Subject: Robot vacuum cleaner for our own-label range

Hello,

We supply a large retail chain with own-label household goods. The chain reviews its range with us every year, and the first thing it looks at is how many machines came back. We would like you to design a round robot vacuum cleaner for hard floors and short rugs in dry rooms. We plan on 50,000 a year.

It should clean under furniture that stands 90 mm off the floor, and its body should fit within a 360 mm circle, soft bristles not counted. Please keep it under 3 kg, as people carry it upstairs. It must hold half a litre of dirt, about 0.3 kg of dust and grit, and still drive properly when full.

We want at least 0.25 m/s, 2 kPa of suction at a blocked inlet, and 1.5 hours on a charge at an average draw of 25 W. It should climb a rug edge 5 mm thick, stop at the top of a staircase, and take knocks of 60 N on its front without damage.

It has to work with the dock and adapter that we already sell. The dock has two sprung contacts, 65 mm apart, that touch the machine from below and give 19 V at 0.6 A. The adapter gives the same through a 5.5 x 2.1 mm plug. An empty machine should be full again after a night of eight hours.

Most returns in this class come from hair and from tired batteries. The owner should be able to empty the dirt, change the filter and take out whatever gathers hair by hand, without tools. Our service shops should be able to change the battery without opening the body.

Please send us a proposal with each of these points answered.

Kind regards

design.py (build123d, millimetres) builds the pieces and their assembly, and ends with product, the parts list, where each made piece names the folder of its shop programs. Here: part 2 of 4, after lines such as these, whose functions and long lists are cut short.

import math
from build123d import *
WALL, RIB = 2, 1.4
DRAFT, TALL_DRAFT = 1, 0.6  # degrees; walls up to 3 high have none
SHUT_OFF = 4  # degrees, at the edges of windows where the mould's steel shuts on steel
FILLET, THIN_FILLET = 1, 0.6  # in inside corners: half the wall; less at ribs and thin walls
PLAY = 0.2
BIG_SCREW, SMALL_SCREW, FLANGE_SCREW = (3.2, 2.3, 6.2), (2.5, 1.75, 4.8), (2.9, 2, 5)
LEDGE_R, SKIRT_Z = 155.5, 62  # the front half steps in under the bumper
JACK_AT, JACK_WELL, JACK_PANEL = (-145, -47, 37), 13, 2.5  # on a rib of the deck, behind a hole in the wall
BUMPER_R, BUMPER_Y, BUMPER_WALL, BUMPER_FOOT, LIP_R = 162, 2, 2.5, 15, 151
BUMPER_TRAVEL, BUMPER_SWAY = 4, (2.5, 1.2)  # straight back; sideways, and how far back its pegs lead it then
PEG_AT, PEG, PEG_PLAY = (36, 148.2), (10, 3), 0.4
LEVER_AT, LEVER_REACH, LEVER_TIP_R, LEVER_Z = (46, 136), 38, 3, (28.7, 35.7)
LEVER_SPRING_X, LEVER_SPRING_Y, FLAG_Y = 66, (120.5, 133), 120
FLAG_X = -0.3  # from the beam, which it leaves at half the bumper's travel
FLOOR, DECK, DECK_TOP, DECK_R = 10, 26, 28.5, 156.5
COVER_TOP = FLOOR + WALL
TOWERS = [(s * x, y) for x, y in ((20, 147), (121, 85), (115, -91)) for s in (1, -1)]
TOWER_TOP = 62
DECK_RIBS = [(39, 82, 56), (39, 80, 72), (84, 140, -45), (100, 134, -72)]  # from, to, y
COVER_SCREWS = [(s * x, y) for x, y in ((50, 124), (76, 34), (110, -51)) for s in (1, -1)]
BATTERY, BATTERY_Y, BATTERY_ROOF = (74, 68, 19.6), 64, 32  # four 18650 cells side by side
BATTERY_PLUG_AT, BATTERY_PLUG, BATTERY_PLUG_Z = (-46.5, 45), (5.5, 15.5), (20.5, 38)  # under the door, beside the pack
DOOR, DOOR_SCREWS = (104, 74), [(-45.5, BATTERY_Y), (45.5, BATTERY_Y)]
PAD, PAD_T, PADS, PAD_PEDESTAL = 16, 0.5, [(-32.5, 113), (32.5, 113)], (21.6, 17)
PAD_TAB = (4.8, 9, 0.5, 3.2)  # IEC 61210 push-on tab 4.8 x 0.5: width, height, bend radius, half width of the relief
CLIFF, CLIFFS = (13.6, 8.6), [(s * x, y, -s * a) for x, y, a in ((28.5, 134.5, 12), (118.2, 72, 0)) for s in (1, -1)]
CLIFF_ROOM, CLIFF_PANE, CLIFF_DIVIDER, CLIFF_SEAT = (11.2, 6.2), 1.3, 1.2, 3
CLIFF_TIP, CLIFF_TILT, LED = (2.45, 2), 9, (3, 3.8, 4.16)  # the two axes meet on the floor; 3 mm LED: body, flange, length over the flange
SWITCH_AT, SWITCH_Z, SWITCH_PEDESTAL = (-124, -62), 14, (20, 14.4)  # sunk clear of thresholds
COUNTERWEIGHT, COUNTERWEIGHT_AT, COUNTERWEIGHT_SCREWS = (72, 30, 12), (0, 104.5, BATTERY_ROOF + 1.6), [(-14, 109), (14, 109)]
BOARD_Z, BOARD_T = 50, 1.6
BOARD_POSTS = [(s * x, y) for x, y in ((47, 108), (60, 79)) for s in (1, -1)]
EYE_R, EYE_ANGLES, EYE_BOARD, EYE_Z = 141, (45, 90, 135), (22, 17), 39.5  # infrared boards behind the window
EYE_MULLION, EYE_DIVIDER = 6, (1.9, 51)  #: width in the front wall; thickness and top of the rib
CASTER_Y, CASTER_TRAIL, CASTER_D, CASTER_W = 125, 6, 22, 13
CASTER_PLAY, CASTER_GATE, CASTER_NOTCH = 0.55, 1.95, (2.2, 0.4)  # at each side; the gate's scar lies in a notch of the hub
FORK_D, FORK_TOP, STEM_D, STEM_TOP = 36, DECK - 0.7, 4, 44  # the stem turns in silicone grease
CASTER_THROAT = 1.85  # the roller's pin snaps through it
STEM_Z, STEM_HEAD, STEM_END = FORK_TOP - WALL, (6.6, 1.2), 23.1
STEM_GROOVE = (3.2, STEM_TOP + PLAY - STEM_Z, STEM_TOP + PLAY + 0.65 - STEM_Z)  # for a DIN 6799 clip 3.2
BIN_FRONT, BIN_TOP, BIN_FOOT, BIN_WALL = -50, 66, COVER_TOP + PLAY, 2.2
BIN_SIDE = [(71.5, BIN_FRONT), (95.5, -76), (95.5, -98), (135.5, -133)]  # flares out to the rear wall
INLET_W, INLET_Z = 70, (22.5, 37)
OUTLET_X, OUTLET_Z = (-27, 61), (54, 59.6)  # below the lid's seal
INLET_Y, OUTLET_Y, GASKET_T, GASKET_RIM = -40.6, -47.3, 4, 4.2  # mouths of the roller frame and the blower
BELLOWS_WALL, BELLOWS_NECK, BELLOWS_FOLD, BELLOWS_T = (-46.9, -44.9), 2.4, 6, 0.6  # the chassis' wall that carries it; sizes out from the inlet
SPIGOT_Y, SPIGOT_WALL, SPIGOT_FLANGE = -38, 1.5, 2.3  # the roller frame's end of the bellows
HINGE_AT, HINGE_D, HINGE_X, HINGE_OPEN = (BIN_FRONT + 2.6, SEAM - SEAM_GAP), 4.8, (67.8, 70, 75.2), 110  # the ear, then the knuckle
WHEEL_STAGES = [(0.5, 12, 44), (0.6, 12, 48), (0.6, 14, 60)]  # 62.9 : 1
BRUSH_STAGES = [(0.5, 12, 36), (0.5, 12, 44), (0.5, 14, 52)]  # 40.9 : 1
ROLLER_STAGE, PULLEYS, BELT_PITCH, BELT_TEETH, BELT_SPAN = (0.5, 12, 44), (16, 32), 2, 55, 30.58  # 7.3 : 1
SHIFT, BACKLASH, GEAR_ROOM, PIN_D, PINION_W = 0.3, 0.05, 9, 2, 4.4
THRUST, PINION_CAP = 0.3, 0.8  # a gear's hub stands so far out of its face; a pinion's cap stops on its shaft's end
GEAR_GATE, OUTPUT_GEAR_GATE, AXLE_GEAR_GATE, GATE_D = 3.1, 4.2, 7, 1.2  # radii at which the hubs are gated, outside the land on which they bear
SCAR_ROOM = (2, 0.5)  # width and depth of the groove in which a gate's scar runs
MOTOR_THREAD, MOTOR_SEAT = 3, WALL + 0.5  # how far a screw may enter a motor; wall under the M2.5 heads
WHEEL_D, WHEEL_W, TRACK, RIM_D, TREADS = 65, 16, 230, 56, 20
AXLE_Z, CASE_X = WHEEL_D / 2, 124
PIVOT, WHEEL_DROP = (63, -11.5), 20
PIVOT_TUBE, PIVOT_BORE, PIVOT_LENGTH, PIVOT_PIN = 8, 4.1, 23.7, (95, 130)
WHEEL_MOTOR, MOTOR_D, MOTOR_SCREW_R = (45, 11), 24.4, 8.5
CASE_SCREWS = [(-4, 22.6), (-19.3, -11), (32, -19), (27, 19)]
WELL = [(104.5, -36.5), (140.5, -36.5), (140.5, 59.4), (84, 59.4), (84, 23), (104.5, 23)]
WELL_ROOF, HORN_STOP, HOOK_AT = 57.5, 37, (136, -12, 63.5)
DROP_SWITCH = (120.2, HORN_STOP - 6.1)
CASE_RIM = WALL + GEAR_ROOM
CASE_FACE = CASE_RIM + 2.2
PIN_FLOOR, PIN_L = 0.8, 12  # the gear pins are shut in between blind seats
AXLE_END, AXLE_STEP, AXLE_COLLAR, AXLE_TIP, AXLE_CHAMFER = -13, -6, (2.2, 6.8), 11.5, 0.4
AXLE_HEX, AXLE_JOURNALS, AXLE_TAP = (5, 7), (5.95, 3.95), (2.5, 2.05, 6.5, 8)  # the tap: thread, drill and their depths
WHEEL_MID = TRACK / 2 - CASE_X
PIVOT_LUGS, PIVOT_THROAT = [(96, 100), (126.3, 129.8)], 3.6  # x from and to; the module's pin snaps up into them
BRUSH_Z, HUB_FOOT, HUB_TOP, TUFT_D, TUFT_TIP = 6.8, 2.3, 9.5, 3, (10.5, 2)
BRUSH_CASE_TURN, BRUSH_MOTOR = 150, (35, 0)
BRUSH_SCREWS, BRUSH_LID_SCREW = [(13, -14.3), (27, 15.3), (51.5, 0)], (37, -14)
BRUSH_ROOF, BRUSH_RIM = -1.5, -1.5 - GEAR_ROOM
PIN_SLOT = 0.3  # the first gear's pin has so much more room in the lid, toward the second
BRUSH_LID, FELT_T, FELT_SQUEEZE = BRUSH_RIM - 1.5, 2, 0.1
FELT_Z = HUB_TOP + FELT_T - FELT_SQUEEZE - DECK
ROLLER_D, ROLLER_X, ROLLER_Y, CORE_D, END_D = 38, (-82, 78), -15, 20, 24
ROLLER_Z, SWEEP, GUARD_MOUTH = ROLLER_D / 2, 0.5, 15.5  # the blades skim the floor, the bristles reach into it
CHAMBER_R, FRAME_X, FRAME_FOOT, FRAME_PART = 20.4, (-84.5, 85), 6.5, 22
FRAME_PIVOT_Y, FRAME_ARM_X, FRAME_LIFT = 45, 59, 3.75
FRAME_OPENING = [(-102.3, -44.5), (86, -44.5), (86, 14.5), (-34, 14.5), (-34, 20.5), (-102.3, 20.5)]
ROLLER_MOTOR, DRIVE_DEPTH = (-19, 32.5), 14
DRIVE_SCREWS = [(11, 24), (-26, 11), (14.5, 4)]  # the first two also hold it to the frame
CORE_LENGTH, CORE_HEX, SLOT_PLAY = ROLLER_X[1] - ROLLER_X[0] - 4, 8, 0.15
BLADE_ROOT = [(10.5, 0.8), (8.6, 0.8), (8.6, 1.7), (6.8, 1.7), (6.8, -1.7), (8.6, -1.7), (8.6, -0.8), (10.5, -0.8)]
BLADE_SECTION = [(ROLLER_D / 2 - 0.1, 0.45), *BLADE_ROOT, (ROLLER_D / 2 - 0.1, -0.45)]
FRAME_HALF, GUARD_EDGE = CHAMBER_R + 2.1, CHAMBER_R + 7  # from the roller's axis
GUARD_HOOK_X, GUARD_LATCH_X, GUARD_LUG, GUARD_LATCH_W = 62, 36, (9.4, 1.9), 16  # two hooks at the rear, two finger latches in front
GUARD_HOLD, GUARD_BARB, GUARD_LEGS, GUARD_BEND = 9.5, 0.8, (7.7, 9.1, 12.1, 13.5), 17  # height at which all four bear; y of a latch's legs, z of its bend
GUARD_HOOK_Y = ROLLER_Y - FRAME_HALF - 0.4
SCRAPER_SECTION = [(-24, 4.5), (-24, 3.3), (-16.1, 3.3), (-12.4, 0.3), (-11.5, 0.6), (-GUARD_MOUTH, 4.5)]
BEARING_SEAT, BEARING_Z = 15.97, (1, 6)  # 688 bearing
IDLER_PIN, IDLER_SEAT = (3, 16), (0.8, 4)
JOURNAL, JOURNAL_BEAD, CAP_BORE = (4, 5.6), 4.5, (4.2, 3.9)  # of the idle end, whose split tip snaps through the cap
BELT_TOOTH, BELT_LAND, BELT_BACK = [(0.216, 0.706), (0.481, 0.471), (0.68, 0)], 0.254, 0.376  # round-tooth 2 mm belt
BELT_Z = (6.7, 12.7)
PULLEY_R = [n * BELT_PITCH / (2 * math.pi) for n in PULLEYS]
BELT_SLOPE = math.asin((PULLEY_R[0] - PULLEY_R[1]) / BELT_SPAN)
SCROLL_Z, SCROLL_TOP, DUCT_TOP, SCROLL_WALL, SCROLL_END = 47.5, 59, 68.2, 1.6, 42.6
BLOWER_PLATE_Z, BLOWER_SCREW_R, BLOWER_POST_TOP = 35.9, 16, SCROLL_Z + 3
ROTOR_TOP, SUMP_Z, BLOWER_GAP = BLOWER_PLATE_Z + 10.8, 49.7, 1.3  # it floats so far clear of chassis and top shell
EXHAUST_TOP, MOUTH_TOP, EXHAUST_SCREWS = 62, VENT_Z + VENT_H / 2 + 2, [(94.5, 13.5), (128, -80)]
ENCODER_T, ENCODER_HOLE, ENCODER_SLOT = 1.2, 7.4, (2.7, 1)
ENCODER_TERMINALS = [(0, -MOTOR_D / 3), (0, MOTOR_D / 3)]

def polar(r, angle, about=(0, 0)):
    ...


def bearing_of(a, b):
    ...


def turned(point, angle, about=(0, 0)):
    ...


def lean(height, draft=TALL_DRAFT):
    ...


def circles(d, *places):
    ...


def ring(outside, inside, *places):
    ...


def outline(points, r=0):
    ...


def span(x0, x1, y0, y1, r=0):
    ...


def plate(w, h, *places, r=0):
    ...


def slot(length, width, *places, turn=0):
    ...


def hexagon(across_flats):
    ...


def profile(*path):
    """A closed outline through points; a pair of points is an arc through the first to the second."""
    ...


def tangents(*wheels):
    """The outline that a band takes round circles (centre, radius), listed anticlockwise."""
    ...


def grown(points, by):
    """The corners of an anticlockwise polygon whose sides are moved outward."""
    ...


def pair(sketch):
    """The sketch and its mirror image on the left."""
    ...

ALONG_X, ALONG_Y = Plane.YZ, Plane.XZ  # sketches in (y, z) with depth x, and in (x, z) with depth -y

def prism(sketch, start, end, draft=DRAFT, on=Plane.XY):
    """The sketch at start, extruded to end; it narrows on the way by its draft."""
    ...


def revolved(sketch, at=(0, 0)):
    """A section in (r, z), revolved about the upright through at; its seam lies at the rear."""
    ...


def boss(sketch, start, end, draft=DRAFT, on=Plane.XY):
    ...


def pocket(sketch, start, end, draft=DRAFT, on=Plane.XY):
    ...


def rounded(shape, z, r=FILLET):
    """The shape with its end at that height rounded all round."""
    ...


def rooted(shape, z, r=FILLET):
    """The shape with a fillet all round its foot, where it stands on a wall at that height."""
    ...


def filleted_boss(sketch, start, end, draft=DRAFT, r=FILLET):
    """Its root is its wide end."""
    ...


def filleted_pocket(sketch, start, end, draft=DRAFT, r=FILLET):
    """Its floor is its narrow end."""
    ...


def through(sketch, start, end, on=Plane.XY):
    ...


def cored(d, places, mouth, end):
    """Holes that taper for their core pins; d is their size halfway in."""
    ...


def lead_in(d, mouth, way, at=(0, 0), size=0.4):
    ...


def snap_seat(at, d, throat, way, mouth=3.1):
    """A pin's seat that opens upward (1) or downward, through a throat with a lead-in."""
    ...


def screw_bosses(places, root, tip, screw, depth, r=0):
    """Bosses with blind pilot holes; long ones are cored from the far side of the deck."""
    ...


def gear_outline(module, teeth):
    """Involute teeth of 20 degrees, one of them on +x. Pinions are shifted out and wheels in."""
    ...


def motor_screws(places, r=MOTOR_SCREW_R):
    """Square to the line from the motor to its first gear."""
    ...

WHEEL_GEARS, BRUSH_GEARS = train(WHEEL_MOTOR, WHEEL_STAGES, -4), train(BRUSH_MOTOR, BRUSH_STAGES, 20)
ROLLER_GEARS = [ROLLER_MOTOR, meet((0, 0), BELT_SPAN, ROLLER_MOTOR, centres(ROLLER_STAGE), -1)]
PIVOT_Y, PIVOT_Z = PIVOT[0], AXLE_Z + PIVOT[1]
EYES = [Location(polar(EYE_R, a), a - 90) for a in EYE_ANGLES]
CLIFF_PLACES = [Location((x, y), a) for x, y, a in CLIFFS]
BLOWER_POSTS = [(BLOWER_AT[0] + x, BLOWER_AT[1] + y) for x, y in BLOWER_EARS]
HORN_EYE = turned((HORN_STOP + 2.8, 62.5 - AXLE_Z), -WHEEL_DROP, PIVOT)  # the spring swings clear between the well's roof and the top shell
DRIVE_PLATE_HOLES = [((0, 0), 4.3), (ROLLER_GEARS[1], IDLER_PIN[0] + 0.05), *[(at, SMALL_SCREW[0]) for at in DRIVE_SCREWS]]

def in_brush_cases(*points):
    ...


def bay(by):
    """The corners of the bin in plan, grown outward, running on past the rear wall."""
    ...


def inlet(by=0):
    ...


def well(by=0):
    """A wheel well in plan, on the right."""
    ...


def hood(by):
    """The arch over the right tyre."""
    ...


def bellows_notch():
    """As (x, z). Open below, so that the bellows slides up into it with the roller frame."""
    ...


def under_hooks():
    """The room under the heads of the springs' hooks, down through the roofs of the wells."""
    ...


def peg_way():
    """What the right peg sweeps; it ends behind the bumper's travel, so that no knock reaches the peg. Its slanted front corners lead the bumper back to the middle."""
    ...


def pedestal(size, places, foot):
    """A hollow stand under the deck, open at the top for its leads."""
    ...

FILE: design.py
def make_chassis():
    both = lambda solid: [solid, solid.mirror(Plane.YZ)]
    deck = circles(2 * DECK_R) - outline(bay(0.3))
    over_deck, under_deck = (prism(deck - outline(FRAME_OPENING, 2), face, end, TALL_DRAFT) for face, end in ((DECK_TOP, 68), (DECK, FLOOR)))  # walls and their fillets end at its edges
    with BuildPart() as chassis:
        boss(deck, DECK, DECK_TOP)
        # walls of the bin's bay, with notches for the blower's mouth and the bin's hinges, and a recess for the bellows
        add(rooted(prism(outline(bay(2.8)), DECK_TOP, 68, TALL_DRAFT), DECK_TOP) & over_deck)
        boss(span(-BIN_SIDE[0][0], BIN_SIDE[0][0], BIN_FRONT + 0.3, BIN_FRONT + 2.6), DECK, COVER_TOP + 0.1, TALL_DRAFT)
        pocket(span(OUTLET_X[0] - 6, HINGE_X[2], BIN_FRONT - 8, -40), 68, SUMP_Z - BLOWER_GAP, TALL_DRAFT)
        pocket(pair(span(HINGE_X[0] - 1.5, HINGE_X[2] + 1.5, BIN_FRONT - 8, -40)), 68, HINGE_AT[1] - 7, TALL_DRAFT)
        (rear, front), half = BELLOWS_WALL, INLET_W / 2 + 7
        for root, edge, end in ((DECK_TOP, SUMP_Z - BLOWER_GAP, 68), (DECK, COVER_TOP + 0.1, FLOOR)):
            boss(span(-half - WALL, half + WALL, BIN_FRONT + 1, front), root, edge, TALL_DRAFT)
            pocket(span(-half, half, BIN_FRONT - 3, rear), root, end, -TALL_DRAFT)
        through(outline(FRAME_OPENING, 2) + span(-half, half, BIN_FRONT - 3, rear) + span(-half - WALL, half + WALL, front, -40), DECK, DECK_TOP)
        through(bellows_notch(), 0.5 - rear, -0.5 - front, ALONG_Y)
        # wheel wells, with skirts that keep dust from under the deck
        add(rooted(prism(pair(well(WALL)), DECK_TOP, WELL_ROOF + WALL, TALL_DRAFT), DECK_TOP) & over_deck)
        add(both(hood(WALL)))
        add(rooted(prism(pair(well(WALL) & span(0, 170, -60, 34)), DECK, COVER_TOP + 0.1, TALL_DRAFT), DECK) & under_deck)
        pocket(pair(well()), DECK, FLOOR, -TALL_DRAFT)
        filleted_pocket(pair(well()), DECK, WELL_ROOF, TALL_DRAFT)
        arch = hood(0)
        add(both(arch.fillet(FILLET, arch.edges().filter_by(GeomType.ELLIPSE))), mode=Mode.SUBTRACT)
        through(pair(span(CASE_X - 1, 139, HORN_STOP, 58.7) + plate(7, 16, (89, 49.5), r=2)), WELL_ROOF - FILLET, WELL_ROOF + WALL)
        x, y, z = HOOK_AT
        boss(pair(plate(3, 3.4, (x, y - 0.2))), z + 1.5, WELL_ROOF + WALL, -TALL_DRAFT)
        boss(pair(span(x - 1.4, x + 1.4, y - 4.6, y + 1.4)), z + 1.5, z + 4)
        add(under_hooks(), mode=Mode.SUBTRACT)
        boss(pair(circles(1.9, *[(DROP_SWITCH[0] + s * 3.25, DROP_SWITCH[1]) for s in (1, -1)])), WELL_ROOF + WALL, WELL_ROOF + WALL + 5, 0)
        # the skirt ahead of the roller, parted for the core of a blower post, and ribs
        filleted_boss(span(-54, 54, 21.5, 23.5) - plate(4.4, 4, BLOWER_POSTS[0]), DECK, COVER_TOP + 0.1, TALL_DRAFT, THIN_FILLET)
        ribs = prism(pair(Sketch([span(x0, x1, y - RIB / 2, y + RIB / 2) for x0, x1, y in DECK_RIBS])), DECK, DECK - 8, TALL_DRAFT)
        add(rooted(ribs, DECK, THIN_FILLET) & under_deck)
        # lugs for the wheel arms and the roller frame
        boss(pair(Sketch([span(*lug, PIVOT_Y - 3.6, PIVOT_Y + 4.2) for lug in PIVOT_LUGS])), DECK, PIVOT_Z - 3, TALL_DRAFT)
        through(snap_seat((PIVOT_Y, PIVOT_Z), 3.98, PIVOT_THROAT, -1), -135, 135, ALONG_X)
        boss(pair(plate(4, 10, (FRAME_ARM_X + 5.4, FRAME_PIVOT_Y))), DECK, FRAME_PART - 4, TALL_DRAFT)
        pocket(plate(150, 5.3, (0, FRAME_PIVOT_Y)), FRAME_PART - 4, FRAME_PART, 0)
        through(circles(5.3, (FRAME_PIVOT_Y, FRAME_PART)), -75, 75, ALONG_X)
        # battery bay
        room = plate(BATTERY[0] + 1.4, BATTERY[1] + 1.4, (0, BATTERY_Y), r=3)
        walls = plate(BATTERY[0] + 5.2, BATTERY[1] + 5.2, (0, BATTERY_Y), r=4.9)
        filleted_boss(walls, DECK_TOP, BATTERY_ROOF + 1.6)
        filleted_boss(walls, DECK, COVER_TOP, TALL_DRAFT)
        filleted_pocket(room, COVER_TOP, BATTERY_ROOF, TALL_DRAFT)
        x, y = BATTERY_PLUG_AT  # way for the pack's lead, and its connector's cut-out
        pocket(span(x + 4, -BATTERY[0] / 2 + 1, y - 11, y + 8), COVER_TOP, DECK, TALL_DRAFT)
        through(plate(BATTERY_PLUG[0] + PLAY, BATTERY_PLUG[1] + PLAY, (x, y)), DECK, DECK_TOP)
        through(plate(BATTERY_PLUG[0] + 3, BATTERY_PLUG[1] + 4, (x, y)), DECK + WALL, DECK_TOP)
        # towers that carry the top shell, and bosses for the covers
        filleted_boss(circles(11.2, *TOWERS), DECK_TOP, TOWER_TOP, TALL_DRAFT)
        filleted_pocket(circles(7.8, *TOWERS), DECK, TOWER_TOP - WALL, TALL_DRAFT, THIN_FILLET)
        through(circles(BIG_SCREW[0], *TOWERS), TOWER_TOP - WALL, TOWER_TOP)
        screw_bosses(COVER_SCREWS + DOOR_SCREWS, DECK, 15, BIG_SCREW, 10.5, THIN_FILLET)
        screw_bosses(BOARD_POSTS, DECK_TOP, BOARD_Z, BIG_SCREW, 9, THIN_FILLET)
        filleted_boss(circles(BIG_SCREW[2], *EXHAUST_SCREWS), DECK - 6, DECK, -TALL_DRAFT, THIN_FILLET)
        cored(BIG_SCREW[1], EXHAUST_SCREWS, DECK_TOP, DECK - 6)
        screw_bosses(BLOWER_POSTS, DECK_TOP, BLOWER_POST_TOP, FLANGE_SCREW, 8.5, THIN_FILLET)
        boss(plate(9, 1.2, *BLOWER_POSTS) - circles(4, *BLOWER_POSTS), SCROLL_Z - 2, DECK_TOP, -TALL_DRAFT)
        filleted_boss(circles(BIG_SCREW[2], *COUNTERWEIGHT_SCREWS), COUNTERWEIGHT_AT[2], DECK_TOP, -TALL_DRAFT, THIN_FILLET)
        cored(BIG_SCREW[1], COUNTERWEIGHT_SCREWS, COUNTERWEIGHT_AT[2], DECK)
        # charging pads, main switch and jack
        pedestal(PAD_PEDESTAL, PADS, FLOOR)
        through(plate(1.2, PAD_TAB[0] + PLAY, *[(x + s * (PAD + PAD_T) / 2, y) for x, y in PADS for s in (1, -1)]), FLOOR, COVER_TOP)
        pedestal(SWITCH_PEDESTAL, [SWITCH_AT], SWITCH_Z)
        through(plate(13.7, 8.5, SWITCH_AT), SWITCH_Z, SWITCH_Z + WALL)
        x, y, z = JACK_AT
        filleted_boss(span(x - 0.04, x + JACK_PANEL + 0.04, y - 7, y + 7), DECK_TOP, z + 6, TALL_DRAFT, THIN_FILLET)
        through(circles(8.2, (y, z)), x - 1, x + JACK_PANEL + 1, ALONG_X)
        pocket(span(x - 1, x + JACK_PANEL + 1, y - 4.1, y + 4.1), z, z + 6, -TALL_DRAFT)
        # side brush drives
        boss(circles(SMALL_SCREW[2] + 0.4, *in_brush_cases(*BRUSH_SCREWS)), DECK_TOP, DECK_TOP + 5)
        cored(SMALL_SCREW[1], in_brush_cases(*BRUSH_SCREWS), DECK, DECK_TOP + 5)
        through(circles(MOTOR_D + 1, *in_brush_cases(BRUSH_MOTOR)), DECK, DECK_TOP)
        # caster
        filleted_boss(circles(16, (0, CASTER_Y)), DECK_TOP, DECK + 6)
        filleted_boss(circles(8.4, (0, CASTER_Y)), DECK + 6, STEM_TOP)
        pocket(circles(12, (0, CASTER_Y)), DECK, DECK + 4)
        through(circles(STEM_D + 0.2, (0, CASTER_Y)), DECK, STEM_TOP)
        lead_in(STEM_D + 0.2, DECK + 4, 1, (0, CASTER_Y))
        # bumper: its stops, slots for its pegs, posts for its levers, seats for their springs, and the front wall, open before the levers and the infrared boards
        pressed = circles(2 * (BUMPER_R - BUMPER_WALL - lean(DECK_TOP - BUMPER_FOOT)), (0, BUMPER_Y - BUMPER_TRAVEL))
        boss(pair(pressed & span(PEG_AT[0] - 8, PEG_AT[0] + 8, PEG_AT[1], 170)), DECK, DECK_TOP)
        through(pair(peg_way()), DECK, DECK_TOP)
        screw_bosses([LEVER_AT, (-LEVER_AT[0], LEVER_AT[1])], DECK_TOP, LEVER_Z[1] + PLAY, FLANGE_SCREW, 8)
        y = LEVER_SPRING_Y[0]
        boss(pair(plate(10, 5.6, (LEVER_SPRING_X, y + 1)) - plate(6.4, 6, (LEVER_SPRING_X, y + 3))), DECK_TOP, LEVER_Z[1])
        front_wall = prism(ring(2 * DECK_R + 5, 2 * DECK_R - 5) & span(-170, 170, -1, 170) - pair(span(69, 94, 100, 170)), DECK_TOP, SKIRT_Z - PLAY, TALL_DRAFT)
        over_pegs = prism(pair(span(PEG_AT[0] - 8.5, PEG_AT[0] + 9.5, 140, 170)) & circles(2 * DECK_R - 5), DECK_TOP, SKIRT_Z, -TALL_DRAFT)
        add((rooted(front_wall, DECK_TOP) & over_deck) - over_pegs)
        ties = [Location(polar(DECK_R - 2.4, a), a) for a in (bearing_of((0, 0), at) for at in (TOWERS[0], TOWERS[2], WELL[2]))]
        boss(pair(plate(3.4, 9, *ties)), DECK_TOP, WELL_ROOF, TALL_DRAFT)
        pocket(plate(EYE_BOARD[0] + 2, 8, *[at * Pos(0, 14) for at in EYES]) - plate(EYE_MULLION, 10, *[at * Pos(0, 14) for at in EYES]), EYE_Z - 1, SKIRT_Z, -TALL_DRAFT)
        through(plate(EYE_MULLION + 1, 8, *[at * Pos(0, 14) for at in EYES]), EYE_DIVIDER[1], SKIRT_Z)
        filleted_boss(plate(EYE_DIVIDER[0], 12, *[at * Pos(0, BOARD_T + 6.1) for at in EYES]), DECK_TOP, EYE_DIVIDER[1], TALL_DRAFT, THIN_FILLET)
        # pockets of the cliff sensors, slots for the infrared boards, and ways for leads
        boss(plate(CLIFF[0] + 2.4, CLIFF[1] + 2.4, *CLIFF_PLACES, r=2.2) - plate(CLIFF[0] - 0.05, CLIFF[1] - 0.05, *CLIFF_PLACES, r=1), DECK, DECK - CLIFF_SEAT)
        through(plate(*CLIFF_ROOM, *CLIFF_PLACES, r=1), DECK, DECK_TOP)  # a four-pin plug passes
        posts = [at * Pos(s * (EYE_BOARD[0] / 2 + 0.1), BOARD_T / 2) for at in EYES for s in (1, -1)]
        filleted_boss(plate(3.2, 4.4, *posts), EYE_Z + 9, DECK_TOP, -TALL_DRAFT, THIN_FILLET)
        pocket(plate(EYE_BOARD[0] + 0.3, BOARD_T + 0.2, *[at * Pos(0, BOARD_T / 2) for at in EYES]), EYE_Z, EYE_Z + 9, -TALL_DRAFT)
    return chassis.part


def make_cliff_lens():
    """Clear cup over a cliff sensor's holder, whose divider parts its floor into two panes; its rim is at z = 0."""
    foot = COVER_TOP - DECK
    with BuildPart() as cup:
        boss(plate(*CLIFF, r=1), 0, -CLIFF_SEAT)
        boss(plate(*CLIFF, r=1), -CLIFF_SEAT, foot, TALL_DRAFT)
        filleted_pocket(plate(*CLIFF_ROOM, r=0.7), foot + CLIFF_PANE, 0, -TALL_DRAFT, THIN_FILLET)
        through(plate(CLIFF_DIVIDER + 0.1, CLIFF_ROOM[1]), foot, foot + CLIFF_PANE + THIN_FILLET)
    return cup.part


def cliff_seat(side):
    """On the holder, it points at the floor."""
    tip, axis = Vector(side * CLIFF_TIP[0], 0, CLIFF_TIP[1]), Vector(0, 0, -1).rotate(Axis.Y, side * CLIFF_TILT)
    return Plane(tip - axis * LED[2], (0, 1, 0), axis)


def make_cliff_holder():
    """Two dark, slanted pockets, and a divider that reaches the outer face of the lens. It stands on the panes at z = 0."""
    with BuildPart() as holder:
        add(rounded(prism(plate(CLIFF_ROOM[0] + 0.05, CLIFF_ROOM[1] + 0.05, r=0.8), 0, 8, -TALL_DRAFT), 0, THIN_FILLET + 0.1))
        for side in (1, -1):
            through(plate(10, 7.5), 0, -4, cliff_seat(side))
            through(circles(LED[0] + 0.1), 0, 8, cliff_seat(side))
        divider = plate(CLIFF_DIVIDER, CLIFF_ROOM[1] - PLAY)
        boss(divider, 1, -CLIFF_PANE)
        boss(divider, 6, 9)
    return holder.part


def make_counterweight():
    """Steel flat in the nose, which keeps the caster down with a full bin and the wheels at their rated torque."""
    with BuildPart() as bar:
        boss(plate(*COUNTERWEIGHT[:2]), 0, COUNTERWEIGHT[2], 0)
        through(circles(BIG_SCREW[0], *[(x, y - COUNTERWEIGHT_AT[1]) for x, y in COUNTERWEIGHT_SCREWS]), 0, COUNTERWEIGHT[2])
    return bar.part


def make_charging_pad():
    """A plate with two tabs that reach up into its pedestal, where a lead is pushed on."""
    with BuildPart() as pad:
        boss(plate(PAD, PAD, r=2), -PAD_T, 0)
        width, high, r, relief = PAD_TAB
        x = PAD / 2 - r
        through(pair(span(x - 0.1, PAD, -relief, relief)), -1, 0)
        tab = profile((x - 0.5, -PAD_T), (x, -PAD_T), (polar(r + PAD_T, -45, (x, r)), (x + r + PAD_T, r)), (x + r + PAD_T, high), (x + r, high), (x + r, r), (polar(r, -45, (x, r)), (x, 0)), (x - 0.5, 0))
        boss(pair(tab), -width / 2, width / 2, 0, ALONG_Y)
    return pad.part


def make_right_lever():
    """Pushes the bumper forward; its flag leaves the light barrier when the bumper gives. Its post is the origin."""
    low, high = LEVER_Z
    mid, tip = (low + high) / 2, lever_tip()
    tip = (tip[0] - LEVER_AT[0], tip[1] - LEVER_AT[1])
    seat, flag = (LEVER_SPRING_X - LEVER_AT[0], LEVER_SPRING_Y[1] - LEVER_AT[1]), FLAG_Y - LEVER_AT[1]
    arms = circles(8.6) + outline([(0, seat[1]), (seat[0] + 5, seat[1]), (tip[0], tip[1] - 1.5), (tip[0], tip[1] + 1.5), (seat[0] + 5, seat[1] + 3.4), (0, seat[1] + 3.4)]) + circles(2 * LEVER_TIP_R, tip) + span(FLAG_X - 1.3, FLAG_X + 1.3, flag - 1.3, 0)
    with BuildPart() as lever:
        boss(arms, mid, high, TALL_DRAFT)
        boss(arms, mid, low, TALL_DRAFT)
        through(circles(FLANGE_SCREW[2] + 0.35) + circles(2.6, tip), low, high)
        boss(plate(2.2, 1.2, (FLAG_X, flag)), BOARD_Z - 4, high, -TALL_DRAFT)
        boss(circles(3.4, (seat[0], mid)), -seat[1] - 0.5, -seat[1] + 2.5, 0, ALONG_Y)
    return lever.part


def lever_tip():
    x = LEVER_AT[0] + LEVER_REACH
    return x, BUMPER_Y + math.sqrt((BUMPER_R - BUMPER_WALL - lean(sum(LEVER_Z) / 2 - BUMPER_FOOT) - LEVER_TIP_R) ** 2 - x * x)


def mirrored(part, about):
    with BuildPart() as twin:
        add(part)
        mirror(about=about, mode=Mode.REPLACE)
    return twin.part


def make_left_lever():
    return mirrored(make_right_lever(), Plane.YZ)


# ---------------------------------------------------------------- caster

def make_caster_fork():
    """A bowl round the roller. Its stem is the z axis."""
    axle, top = (-CASTER_TRAIL, CASTER_D / 2), FORK_TOP
    room = span(-CASTER_W / 2 - CASTER_PLAY, CASTER_W / 2 + CASTER_PLAY, -CASTER_TRAIL - 20, CASTER_D / 2 - CASTER_TRAIL + 1, 2)
    cheeks = span(-CASTER_W / 2 - 3.2, CASTER_W / 2 + 3.2, -CASTER_TRAIL - 20, CASTER_D / 2 - CASTER_TRAIL + 2.8, 3.8)
    bowl = lambda by: revolved(profile((0, 7 + by), (FORK_D / 2 - 7, 7 + by), (polar(6.8 - by, -45, (FORK_D / 2 - 7, 13.8)), (FORK_D / 2 - 0.2 - by, 13.8)), (FORK_D / 2 - by, top), (0, top)))
    with BuildPart() as fork:
        add(bowl(0))
        add(bowl(1.8) - prism(cheeks, top, 5, -TALL_DRAFT), mode=Mode.SUBTRACT)
        pocket(room, 5, top - 2, TALL_DRAFT)
        boss(circles(8.4) & cheeks, top, DECK + 3.9)
        through(circles(STEM_D - 0.05), top - 2, DECK + 4)
        through(snap_seat(axle, PIN_D - 0.02, CASTER_THROAT, -1, 4.2), -9, 9, ALONG_X)  # the pin snaps in from below
    return fork.part


def make_caster_roller():
    r, w = CASTER_D / 2, CASTER_W / 2
    with BuildPart() as roller:
        add(revolved(profile((PIN_D / 2 + 0.08, -w), (r - 1.6, -w), ((r, 0), (r - 1.6, w)), (PIN_D / 2 + 0.08, w))))
        for way in (1, -1):
            pocket(ring(2 * r - 6.4, 5.6), way * w, way * 1, 2)
        through(plate(CASTER_NOTCH[0] + 1, CASTER_NOTCH[0], (CASTER_GATE, 0)), w, w - CASTER_NOTCH[1])
    return roller.part


def make_caster_stem():
    """Headed; the head's face is z = 0."""
    with BuildPart() as stem:
        boss(circles(STEM_HEAD[0]), 0, -STEM_HEAD[1])
        boss(circles(STEM_D), 0, STEM_END, 0)
        through(ring(2 * STEM_D, STEM_GROOVE[0]), *STEM_GROOVE[1:])
    return stem.part


# ---------------------------------------------------------------- gears

def toothed(module, teeth, start, end):
    boss(gear_outline(module, teeth), start, end, 0)


def dished(module, teeth, hub, face, way):
    """Thins a gear's web from one face."""
    through(ring(module * (teeth - 3.2) - 3, hub), face, face + way * 1.6)


def gear_hub(gate):
    return 2 * gate + GATE_D + PLAY


def scar_groove(at, face, way, gate=GEAR_GATE):
    """In the case, opposite the gate of the gear that turns there."""
    width, depth = SCAR_ROOM
    through(ring(2 * gate + width, 2 * gate - width, at), face, face + way * depth)


def compound_gear(big, small):
    """A wheel from one stage and the pinion of the next, bored for a pin."""
    with BuildPart() as gear:
        toothed(big[0], big[2], THRUST, 3.8)
        toothed(small[0], small[1], 3.8, GEAR_ROOM - 2 * PLAY)
        dished(big[0], big[2], gear_hub(GEAR_GATE), THRUST, 1)
        boss(circles(gear_hub(GEAR_GATE)), 0, THRUST)
        through(circles(PIN_D + 0.12), 0, GEAR_ROOM)
        lead_in(PIN_D + 0.12, 0, 1, size=0.3)
        lead_in(PIN_D + 0.12, GEAR_ROOM - 2 * PLAY, -1, size=0.3)
    return gear.part


def motor_pinion(shaft):
    with BuildPart() as pinion:
        toothed(*WHEEL_STAGES[0][:2], 0, PINION_W)
        boss(circles(4), PINION_W, PINION_W + PINION_CAP)
        through(circles(shaft - 0.06), 0, PINION_W)  # for the shaft's knurl
        lead_in(shaft - 0.06, 0, 1, size=0.3)
    return pinion.part


def make_motor_pinion():
    return motor_pinion(2)


def make_roller_pinion():
    return motor_pinion(2.3)


def make_first_wheel_gear():
    return compound_gear(*WHEEL_STAGES[:2])


def make_second_wheel_gear():
    return compound_gear(*WHEEL_STAGES[1:])


def make_first_brush_gear():
    return compound_gear(*BRUSH_STAGES[:2])


def make_second_brush_gear():
    return compound_gear(*BRUSH_STAGES[1:])


def make_axle_gear():
    module, _, teeth = WHEEL_STAGES[2]
    with BuildPart() as gear:
        toothed(module, teeth, THRUST, 4.2)
        dished(module, teeth, gear_hub(AXLE_GEAR_GATE), THRUST, 1)
        boss(circles(gear_hub(AXLE_GEAR_GATE)), 0, THRUST)
        boss(circles(12), THRUST, 4.6, 0)
        through(hexagon(AXLE_HEX[1] + 0.05), 0, 5)
        lead_in(AXLE_HEX[1], 0, 1, size=0.8)
    return gear.part


# ---------------------------------------------------------------- wheel modules

def wheel_case_outline(by):
    motor, first, second, axle = WHEEL_GEARS
    return tangents((axle, 19.4 + by), (second, 15.6 + by), (first, 12.3 + by), (motor, 11.6 + by))


def horn():
    """The arm's horn; with the wheel dropped it stands upright against the end of its slot."""
    low, top = 45 - AXLE_Z, 64 - AXLE_Z
    return outline([turned(p, -WHEEL_DROP, PIVOT) for p in ((HORN_STOP, low), (HORN_STOP + 8, low), (HORN_STOP + 5.5, top - 1), (HORN_STOP, top))], 0.8)


def make_right_wheel_case():
    motor, first, second, _ = WHEEL_GEARS
    root = (42, PIVOT[1] + 1)
    arms, wall = tangents((root, 6), (PIVOT, PIVOT_TUBE / 2)) + horn(), prism(wheel_case_outline(1.8), WALL, CASE_RIM)
    with BuildPart() as case:
        boss(wheel_case_outline(1.8) + circles(SMALL_SCREW[2], *CASE_SCREWS) + arms, 0, WALL)
        add(wall)
        add(rooted(wall, WALL, 0.8) & prism(arms, WALL, WALL + 1))
        filleted_pocket(wheel_case_outline(0), CASE_RIM, WALL, r=0.8)
        boss(circles(SMALL_SCREW[2], *CASE_SCREWS), WALL, CASE_RIM)
        cored(SMALL_SCREW[1], CASE_SCREWS, CASE_RIM, CASE_RIM - 8.5)
        boss(circles(PIVOT_TUBE, PIVOT), 0, -PIVOT_LENGTH)  # pivot tube and its gusset
        boss(span(root[0], PIVOT[0] - 3, PIVOT[1] - 0.8, PIVOT[1] + 0.8), 0, -8)
        through(circles(PIVOT_BORE, PIVOT), WALL, -PIVOT_LENGTH)
        filleted_boss(circles(14), 0, -5.2)  # seat of the inner bush
        filleted_boss(ring(25, 22), 0, -3, r=THIN_FILLET)  # labyrinth
        through(circles(9.91), WALL, -4)
        lead_in(9.91, WALL, -1)
        through(circles(7), -4, -6)
        boss(circles(5.4, *motor_screws(WHEEL_GEARS)), WALL, MOTOR_SEAT)
        through(circles(6.3, motor) + circles(2.7, *motor_screws(WHEEL_GEARS)), 0, MOTOR_SEAT)
        through(circles(PIN_D - 0.02, first, second), PIN_FLOOR, WALL)
        for at in (first, second):
            lead_in(PIN_D - 0.02, WALL, -1, at, 0.3)
        scar_groove(first, WALL, -1)
        scar_groove((0, 0), WALL, -1, AXLE_GEAR_GATE)
    return case.part


def make_right_wheel_cover():
    _, first, second, _ = WHEEL_GEARS
    with BuildPart() as cover:
        boss(wheel_case_outline(1.7) + circles(SMALL_SCREW[2], *CASE_SCREWS) + horn() + circles(5, HORN_EYE), CASE_RIM, CASE_FACE)
        boss(circles(11.6), CASE_RIM, 7)  # seat of the outer bush
        boss((wheel_case_outline(-0.15) - wheel_case_outline(-1.1)) & span(-30, 0, -8, 14) + span(36, 60, 14, 30), CASE_RIM, CASE_RIM - 1)  # lips that locate it
        through(circles(7.92), 7, CASE_RIM)
        lead_in(7.92, 7, 1)
        through(circles(5), CASE_RIM, CASE_RIM + 1.2)
        boss(tangents((first, 2.5), (second, 2.5)), CASE_FACE, CASE_FACE + PIN_FLOOR)  # a rib over the pins' seats
        through(circles(PIN_D + 0.05, first, second), CASE_RIM, PIN_FLOOR + PIN_L + PLAY)
        for at in (first, second):
            lead_in(PIN_D + 0.05, CASE_RIM, 1, at, 0.3)
        scar_groove(second, CASE_RIM, 1)
        through(circles(SMALL_SCREW[0], *CASE_SCREWS) + circles(2.2, HORN_EYE), CASE_RIM, CASE_RIM + 3)
    return cover.part


def make_left_wheel_case():
    return mirrored(make_right_wheel_case(), Plane.XY)


def make_left_wheel_cover():
    return mirrored(make_right_wheel_cover(), Plane.XY)


def make_wheel_axle():
    with BuildPart() as axle:
        boss(hexagon(AXLE_HEX[0]), AXLE_END, AXLE_STEP, 0)
        boss(circles(AXLE_JOURNALS[0]), AXLE_STEP, AXLE_COLLAR[0], 0)
        boss(hexagon(AXLE_HEX[1]), *AXLE_COLLAR, 0)
        boss(circles(AXLE_JOURNALS[1]), AXLE_COLLAR[1], AXLE_TIP, 0)
        chamfer(axle.faces().sort_by(Axis.Z)[-1].edges(), AXLE_CHAMFER)
        for d, depth in zip(AXLE_TAP[:2], AXLE_TAP[2:]):
            through(circles(d), AXLE_END, AXLE_END + depth)
    return axle.part


def wheel_rim():
    """The hub's outer shape, with the ribs that key the tyre; the wheel's middle is z = 0."""
    keyed = circles(RIM_D) + plate(2.4, 2.4, *[Location(polar(RIM_D / 2, a), a) for a in range(0, 360, 45)])
    return prism(keyed, 0, WHEEL_W / 2) + prism(keyed, 0, -WHEEL_W / 2)


def make_wheel_hub():
    half, web = WHEEL_W / 2, AXLE_END - WHEEL_MID
    with BuildPart() as hub:
        add(wheel_rim())
        filleted_pocket(circles(RIM_D - 4), half, web)
        filleted_pocket(circles(RIM_D - 4), -half, web - 1.8, r=THIN_FILLET)
        filleted_boss(circles(9.6), web, AXLE_STEP - WHEEL_MID)
        filleted_boss(ring(29.6, 26.4), web, half, r=THIN_FILLET)  # labyrinth
        with PolarLocations(0, 6):
            boss(span(14.2, RIM_D / 2 - 1.5, -0.6, 0.6) + span(4.2, 13.8, -0.6, 0.6), web, web + 3)
        pocket(hexagon(AXLE_HEX[0] + 0.17), AXLE_STEP - WHEEL_MID, web, TALL_DRAFT)
        lead_in(AXLE_HEX[0], AXLE_STEP - WHEEL_MID, -1, size=0.8)
        through(circles(2.7), -half, web)
    return hub.part


def make_tyre():
    """Two rows of staggered tread blocks."""
    def tread(first):
        pitch, path = 360 / TREADS, []
        for k in range(TREADS):
            a, r = first + k * pitch, WHEEL_D / 2
            path += [polar(r - 1.4, a - 0.36 * pitch), polar(r, a - 0.3 * pitch), (polar(r, a), polar(r, a + 0.3 * pitch)), polar(r - 1.4, a + 0.36 * pitch)]
        return profile(*path)
    with BuildPart() as tyre:
        boss(tread(0), 0, WHEEL_W / 2, TALL_DRAFT)
        boss(tread(180 / TREADS), 0, -WHEEL_W / 2, TALL_DRAFT)
        add(wheel_rim(), mode=Mode.SUBTRACT)
    return tyre.part


def make_encoder_board():
    with BuildPart() as board:
        boss(circles(MOTOR_D) - circles(ENCODER_HOLE) - slot(*ENCODER_SLOT, *ENCODER_TERMINALS), 0, ENCODER_T)
    return board.part


# ---------------------------------------------------------------- side brush drives; z = 0 lies on the deck's underside

def brush_case_outline(by):
    motor, first, second, output = BRUSH_GEARS
    return tangents((output, 13.8 + by), (first, 10.3 + by), (motor, 11 + by), (second, 12.2 + by))


def brush_ears():
    return circles(5.4, *BRUSH_SCREWS) + circles(SMALL_SCREW[2], BRUSH_LID_SCREW) + span(BRUSH_MOTOR[0] + 11.4, BRUSH_SCREWS[2][0], -1.5, 1.5)

def make_brush_case():
    motor, first, second, _ = BRUSH_GEARS
    with BuildPart() as case:
        boss(brush_case_outline(1.5) + brush_ears(), 0, BRUSH_ROOF)
        boss(brush_case_outline(1.5), BRUSH_ROOF, BRUSH_RIM)
        filleted_pocket(brush_case_outline(0), BRUSH_RIM, BRUSH_ROOF, r=0.7)
        boss(brush_ears(), BRUSH_ROOF, BRUSH_RIM)
        cored(SMALL_SCREW[1], [BRUSH_LID_SCREW], BRUSH_RIM, BRUSH_RIM + 7)
        boss(circles(3), BRUSH_ROOF, BRUSH_ROOF - 3)  # the output turns on this peg
        cored(SMALL_SCREW[0], BRUSH_SCREWS, BRUSH_RIM, 0)
        through(circles(6.3, motor) + circles(2.2, *motor_screws(BRUSH_GEARS)) + circles(PIN_D - 0.02, first, second), 0, BRUSH_ROOF)
        for at in (first, second):
            lead_in(PIN_D - 0.02, BRUSH_ROOF, 1, at, 0.3)
        scar_groove(first, BRUSH_ROOF, 1)
        scar_groove((0, 0), BRUSH_ROOF, 1, OUTPUT_GEAR_GATE)
    return case.part


def make_brush_lid():
    _, first, second, _ = BRUSH_GEARS
    ends = span(-30, -4, -30, 30) + span(BRUSH_MOTOR[0] + 4, 60, -30, 30)
    pin_slot = lambda by: slot(PIN_D + 0.05 + PIN_SLOT + 2 * by, PIN_D + 0.05 + 2 * by, first, turn=bearing_of(first, second))
    with BuildPart() as lid:
        boss(brush_case_outline(1.4) + brush_ears(), BRUSH_RIM, BRUSH_LID)
        boss((brush_case_outline(-0.1) - brush_case_outline(-1.2)) & ends, BRUSH_RIM, BRUSH_RIM + 1.2)  # lips that locate it
        boss(circles(11), BRUSH_LID, FELT_Z)
        boss(circles(4.6, first, second), BRUSH_LID, BRUSH_LID - 1.2)
        through(pin_slot(0) + circles(PIN_D + 0.05, second), BRUSH_RIM, BRUSH_LID - 0.2)
        loft([Pos(0, 0, BRUSH_RIM) * pin_slot(0.3), Pos(0, 0, BRUSH_RIM - 0.3) * pin_slot(0)], mode=Mode.SUBTRACT)
        through(circles(7.2) + circles(SMALL_SCREW[0], *BRUSH_SCREWS, BRUSH_LID_SCREW), BRUSH_RIM, FELT_Z)
        for d, at in ((7.2, (0, 0)), (PIN_D + 0.05, second)):
            lead_in(d, BRUSH_RIM, -1, at, 0.3)
        scar_groove(second, BRUSH_RIM, -1)
    return lid.part


def make_brush_output_gear():
    (module, _, teeth), face = BRUSH_STAGES[2], BRUSH_ROOF - PLAY - THRUST
    with BuildPart() as gear:
        toothed(module, teeth, face, BRUSH_ROOF - 4.3)
        dished(module, teeth, gear_hub(OUTPUT_GEAR_GATE), face, -1)
        boss(circles(gear_hub(OUTPUT_GEAR_GATE)), BRUSH_ROOF - PLAY, face)
        boss(circles(8.6), BRUSH_RIM + PLAY, BRUSH_ROOF - 4.3, -TALL_DRAFT)
        boss(circles(7.05), BRUSH_RIM + PLAY, HUB_TOP - DECK, TALL_DRAFT)
        boss(plate(5, 5, r=0.4), HUB_TOP - DECK, 5.8 - DECK, TALL_DRAFT)
        pocket(circles(3.22), BRUSH_ROOF - PLAY, BRUSH_RIM - 2, TALL_DRAFT)
        lead_in(3.22, BRUSH_ROOF - PLAY, -1)
        cored(SMALL_SCREW[1], [(0, 0)], 5.8 - DECK, BRUSH_RIM - 2)
    return gear.part


def make_felt_washer():
    """Soft wool felt. It hangs from the lid at z = 0, and only just wipes the hub."""
    with BuildPart() as washer:
        boss(ring(13, 7), 0, FELT_T)
    return washer.part


# ---------------------------------------------------------------- roller, its frame and its drive

def make_roller_core():
    """Extruded, with four slots for blades and bristles."""
    with BuildPart() as core:
        boss(circles(CORE_D) - hexagon(CORE_HEX), 0, CORE_LENGTH, 0)
        with PolarLocations(0, 4):
            through(outline(grown(BLADE_ROOT, SLOT_PLAY)), 0, CORE_LENGTH)
    return core.part


def make_roller_blade():
    with BuildPart() as blade:
        boss(outline(BLADE_SECTION), 0, CORE_LENGTH, 0)
    return blade.part


def make_bristle_strip():
    with BuildPart() as strip:
        boss(outline(BLADE_ROOT), 0, CORE_LENGTH, 0)
        tufts = [outline([(10.4, z - 1.2), (ROLLER_D / 2 + SWEEP, z - 2.3), (ROLLER_D / 2 + SWEEP, z + 2.3), (10.4, z + 1.2)]) for z in range(3, CORE_LENGTH, 6)]
        boss(Sketch(tufts), -0.8, 0.8, 0, ALONG_Y)
    return strip.part


def roller_end():
    """Flange and plug of either end; the core lies above z = 0."""
    boss(circles(END_D), 0, -WALL)
    plug = prism(hexagon(CORE_HEX - 0.1), 0, 7.5, 0)
    add(plug.chamfer(0.4, None, plug.faces().sort_by(Axis.Z)[-1].edges()))


def make_roller_drive_end():
    with BuildPart() as end:
        roller_end()
        through(plate(5.7, 5.7), -2, 1)
        through(circles(4), 1, 7.5)
    return end.part


def make_roller_idle_end():
    (d, length), r = JOURNAL, JOURNAL_BEAD / 2
    tip = -WALL - length
    with BuildPart() as end:
        roller_end()
        add(revolved(outline([(0, -WALL), (d / 2, -WALL), (d / 2, tip + 0.5), (d / 2 - 0.3, tip), (0, tip)])))
        add(revolved(outline([(0, tip + 1.25), (d / 2, tip + 1.25), (r, tip + 1), (r, tip + 0.8), (d / 2 - 0.3, tip), (0, tip)])) & prism(plate(2.6, 2 * d), tip, -WALL, 0))
        pocket(plate(2 * d, 1.3), tip, -WALL - 1, TALL_DRAFT)
        through(circles(4.6), 0, 7.5)
    return end.part


def make_roller_cap():
    """Bearing of the idle end, with a flange against hair; it stays on the roller until it is pulled off."""
    with BuildPart() as cap:
        boss(circles(18), 0, 1.7)
        boss(plate(10, 10, r=1), 6.7, 1.7, -TALL_DRAFT)
        through(circles(CAP_BORE[0]), 0, CAP_BORE[1])
        through(circles(JOURNAL_BEAD + 1.5), CAP_BORE[1], 6.7)
        lead_in(CAP_BORE[0], 0, 1)
    return cap.part


def chamber():
    flare = lean(ROLLER_Z - FRAME_FOOT + 1)
    section = profile((ROLLER_Y - CHAMBER_R - flare, FRAME_FOOT - 1), (ROLLER_Y + CHAMBER_R + flare, FRAME_FOOT - 1), (ROLLER_Y + CHAMBER_R, ROLLER_Z), ((ROLLER_Y, ROLLER_Z + CHAMBER_R), (ROLLER_Y - CHAMBER_R, ROLLER_Z)))
    room = prism(section, -90, 90, 0, ALONG_X) & prism(span(FRAME_X[0] + 1.7, FRAME_X[1] - 1.9, -50, 20), FRAME_FOOT - 1, 45, TALL_DRAFT)
    return room.fillet(FILLET, [edge for end in room.faces().filter_by(lambda face: abs(face.normal_at().X) > 0.9) for edge in end.edges().sort_by(Axis.Z)[1:]])


def throat():
    return prism(inlet(), -INLET_Y + 0.5, -ROLLER_Y + 3, DRAFT, ALONG_Y)


def cap_notch():
    return prism(span(FRAME_X[1] - 4, FRAME_X[1] + 1, ROLLER_Y - 5.25, ROLLER_Y + 5.25), FRAME_FOOT - 1, ROLLER_Z + 5.1, TALL_DRAFT)


def in_frame(point):
    """A point of the drive's frame as (y, z)."""
    return ROLLER_Y - point[0], ROLLER_Z + point[1]


def drive_holes():
    return circles(10, (ROLLER_Y, ROLLER_Z)) + circles(SMALL_SCREW[0], *map(in_frame, DRIVE_SCREWS[:2]))


def guard_lugs():
    (w, reach), wall = GUARD_LUG, ROLLER_Y - FRAME_HALF
    return pair(span(GUARD_HOOK_X - w / 2, GUARD_HOOK_X + w / 2, wall - reach, wall + 1))


def stirrups():
    """The guard's latches pass through these, and catch on their bars."""
    x, half, wall, bar = GUARD_LATCH_X, GUARD_LATCH_W / 2 + 0.3, ROLLER_Y + FRAME_HALF, GUARD_LEGS[3] + PLAY
    return pair(span(x - half - 2.6, x + half + 2.6, wall - 1, bar + 2.6, 0.8) - span(x - half, x + half, 0, bar))


def make_roller_frame():
    left, right, half = *FRAME_X, FRAME_HALF
    plan = span(left - 1, right, ROLLER_Y - half, ROLLER_Y + half)
    lugs = outline([(-37, FRAME_PART), (14, FRAME_PART), (14, 33.5), (6, 35), (-12, 39), (-22.5, 46.5), (-29.5, 46.5)])
    with BuildPart() as frame:
        boss(plan, FRAME_PART, FRAME_FOOT, TALL_DRAFT)
        add(prism(plan, FRAME_PART, 50, TALL_DRAFT) & prism(circles(2 * half, (ROLLER_Y, ROLLER_Z)), -90, 90, 0, ALONG_X))
        add(prism(lugs, left, left + 3, 0, ALONG_X) & prism(span(left - 1, left + 2.2, -50, 20), FRAME_PART, 50, 0.5))
        boss(guard_lugs() + stirrups(), GUARD_HOLD - 0.1, FRAME_FOOT + 0.4)
        mouth = span(-INLET_W / 2 - 2.6, INLET_W / 2 + 2.6, SPIGOT_Y - 1, ROLLER_Y - 5)  # throat
        boss(mouth, FRAME_PART, INLET_Z[1] + 2.2, TALL_DRAFT)
        boss(mouth, FRAME_PART, INLET_Z[0] - 2.2)
        through(span(-100, 100, -60, SPIGOT_Y), INLET_Z[0] - 3, 60)
        through(span(-100, left, -60, 60), 0, 60)
        boss(inlet(SPIGOT_WALL), -SPIGOT_Y, -INLET_Y, 0, ALONG_Y)  # the bellows' cuff is stretched over this flange
        boss(inlet(SPIGOT_FLANGE), -INLET_Y - 1, -INLET_Y, 0, ALONG_Y)
        boss(pair(span(FRAME_ARM_X - 3, FRAME_ARM_X + 3, ROLLER_Y + half - 1, FRAME_PIVOT_Y)), FRAME_PART - WALL, FRAME_PART)  # arms and pivots
        boss(pair(span(FRAME_ARM_X - 1, FRAME_ARM_X + 1, ROLLER_Y + half - 1, FRAME_PIVOT_Y)), FRAME_PART, FRAME_PART + 2)
        for s in (1, -1):
            boss(circles(6.4, (FRAME_PIVOT_Y, FRAME_PART)), s * (FRAME_ARM_X - 3), s * (FRAME_ARM_X + 3.1), 0, ALONG_X)
            boss(circles(5, (FRAME_PIVOT_Y, FRAME_PART)), s * FRAME_ARM_X, s * (FRAME_ARM_X + 8), 0, ALONG_X)
        add([chamber(), throat(), cap_notch()], mode=Mode.SUBTRACT)
        through(drive_holes(), left, left + 2.4, ALONG_X)
    return frame.part


def guard_windows():
    """Under the hooks' heads."""
    w, reach = GUARD_LUG
    return pair(span(GUARD_HOOK_X - w / 2 - 0.3, GUARD_HOOK_X + w / 2 + 0.3, GUARD_HOOK_Y - reach + PLAY, GUARD_HOOK_Y + 0.3))


def latch_gap():
    """Between the two legs of a finger latch, as (y, z)."""
    _, root, leg, _ = GUARD_LEGS
    return profile((root - 0.15, 0), (leg + 0.2, 0), (leg, GUARD_BEND), (((root + leg) / 2, GUARD_BEND + (leg - root) / 2), (root + 0.05, GUARD_BEND)))


def barb_places():
    """On either side of each latch's finger tab."""
    return pair(plate(3.4, 4, *[(GUARD_LATCH_X + s * (GUARD_LATCH_W / 2 - 2), GUARD_LEGS[3] + 1) for s in (1, -1)]))


def latch_taper():
    """Both finger latches narrow toward their bends."""
    return prism(pair(span(GUARD_LATCH_X - GUARD_LATCH_W / 2, GUARD_LATCH_X + GUARD_LATCH_W / 2, 0, 30)), FRAME_FOOT, 30, SHUT_OFF)


def make_roller_guard():
    """It is hooked on at the rear and swung shut. Its barbs are square, so it comes off only when both finger latches are squeezed."""
    low, hold, (back, root, leg, face) = FRAME_FOOT - WALL, GUARD_HOLD, GUARD_LEGS
    x, half = GUARD_LATCH_X, GUARD_LATCH_W / 2
    latch = profile((back, FRAME_FOOT), (face, FRAME_FOOT), (face, hold), (face - 0.1, GUARD_BEND), (((back + face) / 2, GUARD_BEND + (face - back) / 2 - 0.1), (back + 0.12, GUARD_BEND)))
    barb = outline([(face - 0.5, hold), (face + PLAY + GUARD_BARB, hold), (face + PLAY + GUARD_BARB, hold + 0.5), (face - 0.5, hold + 4.5)])
    with BuildPart() as guard:
        boss(span(FRAME_X[0] + 0.3, FRAME_X[1], ROLLER_Y - GUARD_EDGE, ROLLER_Y + GUARD_EDGE, 2), low, FRAME_FOOT)
        chamfer(guard.faces().sort_by(Axis.Z)[0].edges(), 1)
        through(span(ROLLER_X[0] + 1, ROLLER_X[1] - 1, ROLLER_Y - GUARD_MOUTH, ROLLER_Y + GUARD_MOUTH, 2) + pair(span(x - half - 1, x + half + 1, root, 30)), low, FRAME_FOOT)
        boss(span(ROLLER_X[1] + 2.3, FRAME_X[1] - 2.3, ROLLER_Y - 7, ROLLER_Y + 7), FRAME_FOOT, ROLLER_Z - 5.15)  # saddle under the cap
        boss(pair(span(GUARD_HOOK_X - 6.6, GUARD_HOOK_X + 6.6, GUARD_HOOK_Y - 3.4, GUARD_HOOK_Y)), FRAME_FOOT, hold + 1.6)
        pocket(guard_windows(), low, hold, TALL_DRAFT)
        add(prism(latch, -100, 100, 0, ALONG_X) & latch_taper())
        add(prism(barb, -100, 100, 0, ALONG_X) & prism(barb_places(), hold, GUARD_BEND, SHUT_OFF))
        boss(pair(span(x - half, x + half, leg, face) + span(x - 4, x + 4, leg, face + 3.6, 1)), FRAME_FOOT, low)  # where the finger presses
        for s in (1, -1):
            through(latch_gap(), s * (x - half - 1), s * (x + half + 1), ALONG_X)
    return guard.part


def make_scraper():
    """Rubber ramp behind the roller, up which the dirt is swept; it is cut from a profile along z."""
    with BuildPart() as scraper:
        boss(outline(SCRAPER_SECTION), 0, CORE_LENGTH, 0)
    return scraper.part


def drive_outline(by):
    motor, idler = ROLLER_GEARS
    return tangents(((0, 0), 12.2 + by), (idler, 12.2 + by), (motor, 11.8 + by))


def drive_ears():
    return circles(SMALL_SCREW[2], *DRIVE_SCREWS) + tangents((DRIVE_SCREWS[1], 1), ((-17, 15), 1))


def make_drive_housing():
    motor, idler = ROLLER_GEARS
    with BuildPart() as housing:
        boss(drive_outline(1.7) + drive_ears(), 0, WALL)
        boss(drive_outline(1.7), WALL, DRIVE_DEPTH)
        boss(drive_ears(), WALL, DRIVE_DEPTH)
        filleted_pocket(drive_outline(0), DRIVE_DEPTH, WALL, r=0.8)
        boss(circles(20), WALL, BEARING_Z[1])
        through(circles(BEARING_SEAT), *BEARING_Z)  # seat of a 688 bearing
        lead_in(BEARING_SEAT, BEARING_Z[1], -1)
        boss(circles(5.4, *motor_screws(ROLLER_GEARS, 8)), WALL, MOTOR_SEAT)
        through(circles(13.8) + circles(10.1, motor) + circles(2.7, *motor_screws(ROLLER_GEARS, 8)), 0, MOTOR_SEAT)
        boss(circles(6.4, idler), WALL, IDLER_SEAT[1])
        through(circles(IDLER_PIN[0] - 0.03, idler), *IDLER_SEAT)
        lead_in(IDLER_PIN[0] - 0.03, IDLER_SEAT[1], -1, idler, 0.3)
        for mouth in (0, DRIVE_DEPTH):
            cored(SMALL_SCREW[1], DRIVE_SCREWS, mouth, DRIVE_DEPTH / 2)
    return housing.part


def drive_plate_outline():
    return tangents(((0, 0), 13.7), (DRIVE_SCREWS[2], 3.2), (DRIVE_SCREWS[0], 3.2), (ROLLER_GEARS[1], 13.7), (ROLLER_MOTOR, 13.3), (DRIVE_SCREWS[1], 3.2))


def make_drive_plate():
    with BuildPart() as cover:
        boss(drive_plate_outline(), 0, 1)
        for at, d in DRIVE_PLATE_HOLES:
            through(circles(d, at), 0, 1)
    return cover.part


def pulley_outline(teeth):
    """Grooves for the belt, one of them on +x."""
    pitch = teeth * BELT_PITCH / (2 * math.pi)
    flank = [(u + 0.07, BELT_LAND + depth + 0.06 * bool(depth)) for u, depth in BELT_TOOTH]
    groove = [(-u, h) for u, h in flank[::-1]] + flank
    return outline([polar(pitch - h, 360 * k / teeth + math.degrees(u / pitch)) for k in range(teeth) for u, h in groove])


def make_idler():
    """Its gear is dished over the boss that holds its pin."""
    (module, _, teeth), face, hub, end = ROLLER_STAGE, WALL + PLAY + THRUST, IDLER_SEAT[1] + PLAY, DRIVE_DEPTH - PLAY
    with BuildPart() as idler:
        toothed(module, teeth, face, 6)
        through(circles(module * (teeth - 3.2) - 3), face, hub)
        boss(pulley_outline(PULLEYS[0]), 6, end, 0)
        for mouth, way in ((hub, 1), (end, -1)):
            cored(IDLER_PIN[0] + 0.12, [(0, 0)], mouth, (hub + end) / 2)
            lead_in(IDLER_PIN[0] + 0.12, mouth, way, size=0.3)
    return idler.part


def make_roller_pulley():
    with BuildPart() as pulley:
        boss(pulley_outline(PULLEYS[1]), BELT_Z[0] - 0.2, BELT_Z[1] + 0.1, 0)
        boss(circles(22.6), BELT_Z[1] + 0.1, DRIVE_DEPTH - PLAY)
        pocket(ring(14.6, 7.4), DRIVE_DEPTH - PLAY, BELT_Z[0] + 1.8)
        boss(circles(4), DRIVE_DEPTH - PLAY, DRIVE_DEPTH + 1.5)
        boss(circles(10), 6, BELT_Z[0] - 0.2)
        boss(circles(8.09), 6, -1.5, 0)
        boss(plate(5.55, 5.55, r=0.5), -1.5, -5.3, TALL_DRAFT)
        cored(2.6, [(0, 0)], -5.3, DRIVE_DEPTH - 2)
    return pulley.part


def belt_point(s, h):
    """s along the pitch line, clockwise from the top of the small pulley at the origin, and h outside it."""
    (r1, r2), a = PULLEY_R, BELT_SLOPE
    run, wrap = BELT_SPAN * math.cos(a), r2 * (math.pi - 2 * a)
    if s < run:
        return (r1 + h) * math.sin(a) + s * math.cos(a), (r1 + h) * math.cos(a) - s * math.sin(a)
    if s < run + wrap:
        return polar(r2 + h, math.degrees(math.pi / 2 - a - (s - run) / r2), (BELT_SPAN, 0))
    if (s := s - run - wrap) < run:
        return BELT_SPAN + (r2 + h) * math.sin(a) - s * math.cos(a), -(r2 + h) * math.cos(a) - s * math.sin(a)
    return polar(r1 + h, math.degrees(a - math.pi / 2 - (s - run) / r1))


def make_belt():
    half = [(u, -BELT_LAND - depth) for u, depth in BELT_TOOTH]
    teeth = [belt_point((k + 0.5) * BELT_PITCH + u, h) for k in range(BELT_TEETH) for u, h in [(-u, h) for u, h in half[::-1]] + half]
    with BuildPart() as belt:
        boss(tangents(((0, 0), PULLEY_R[0] + BELT_BACK), ((BELT_SPAN, 0), PULLEY_R[1] + BELT_BACK)) - outline(teeth), *BELT_Z, 0)
    return belt.part


# ---------------------------------------------------------------- blower; its axis is the origin

def scroll_outline(by):
    """A spiral of three arcs that opens to the right."""
    a, b, c, tongue = (-1, 1), (-1, -2), (2, -2), -21.6 + by
    start = (a[0] + math.sqrt((32 + by) ** 2 - (tongue - a[1]) ** 2), tongue)
    end = SCROLL_END + (0 if by else 3)
    return profile((end, tongue), start, (polar(32 + by, 30, a), polar(32 + by, 90, a)), (polar(35 + by, 135, b), polar(35 + by, 180, b)), (polar(38 + by, 225, c), polar(38 + by, 270, c)), (end, c[1] - 38 - by))
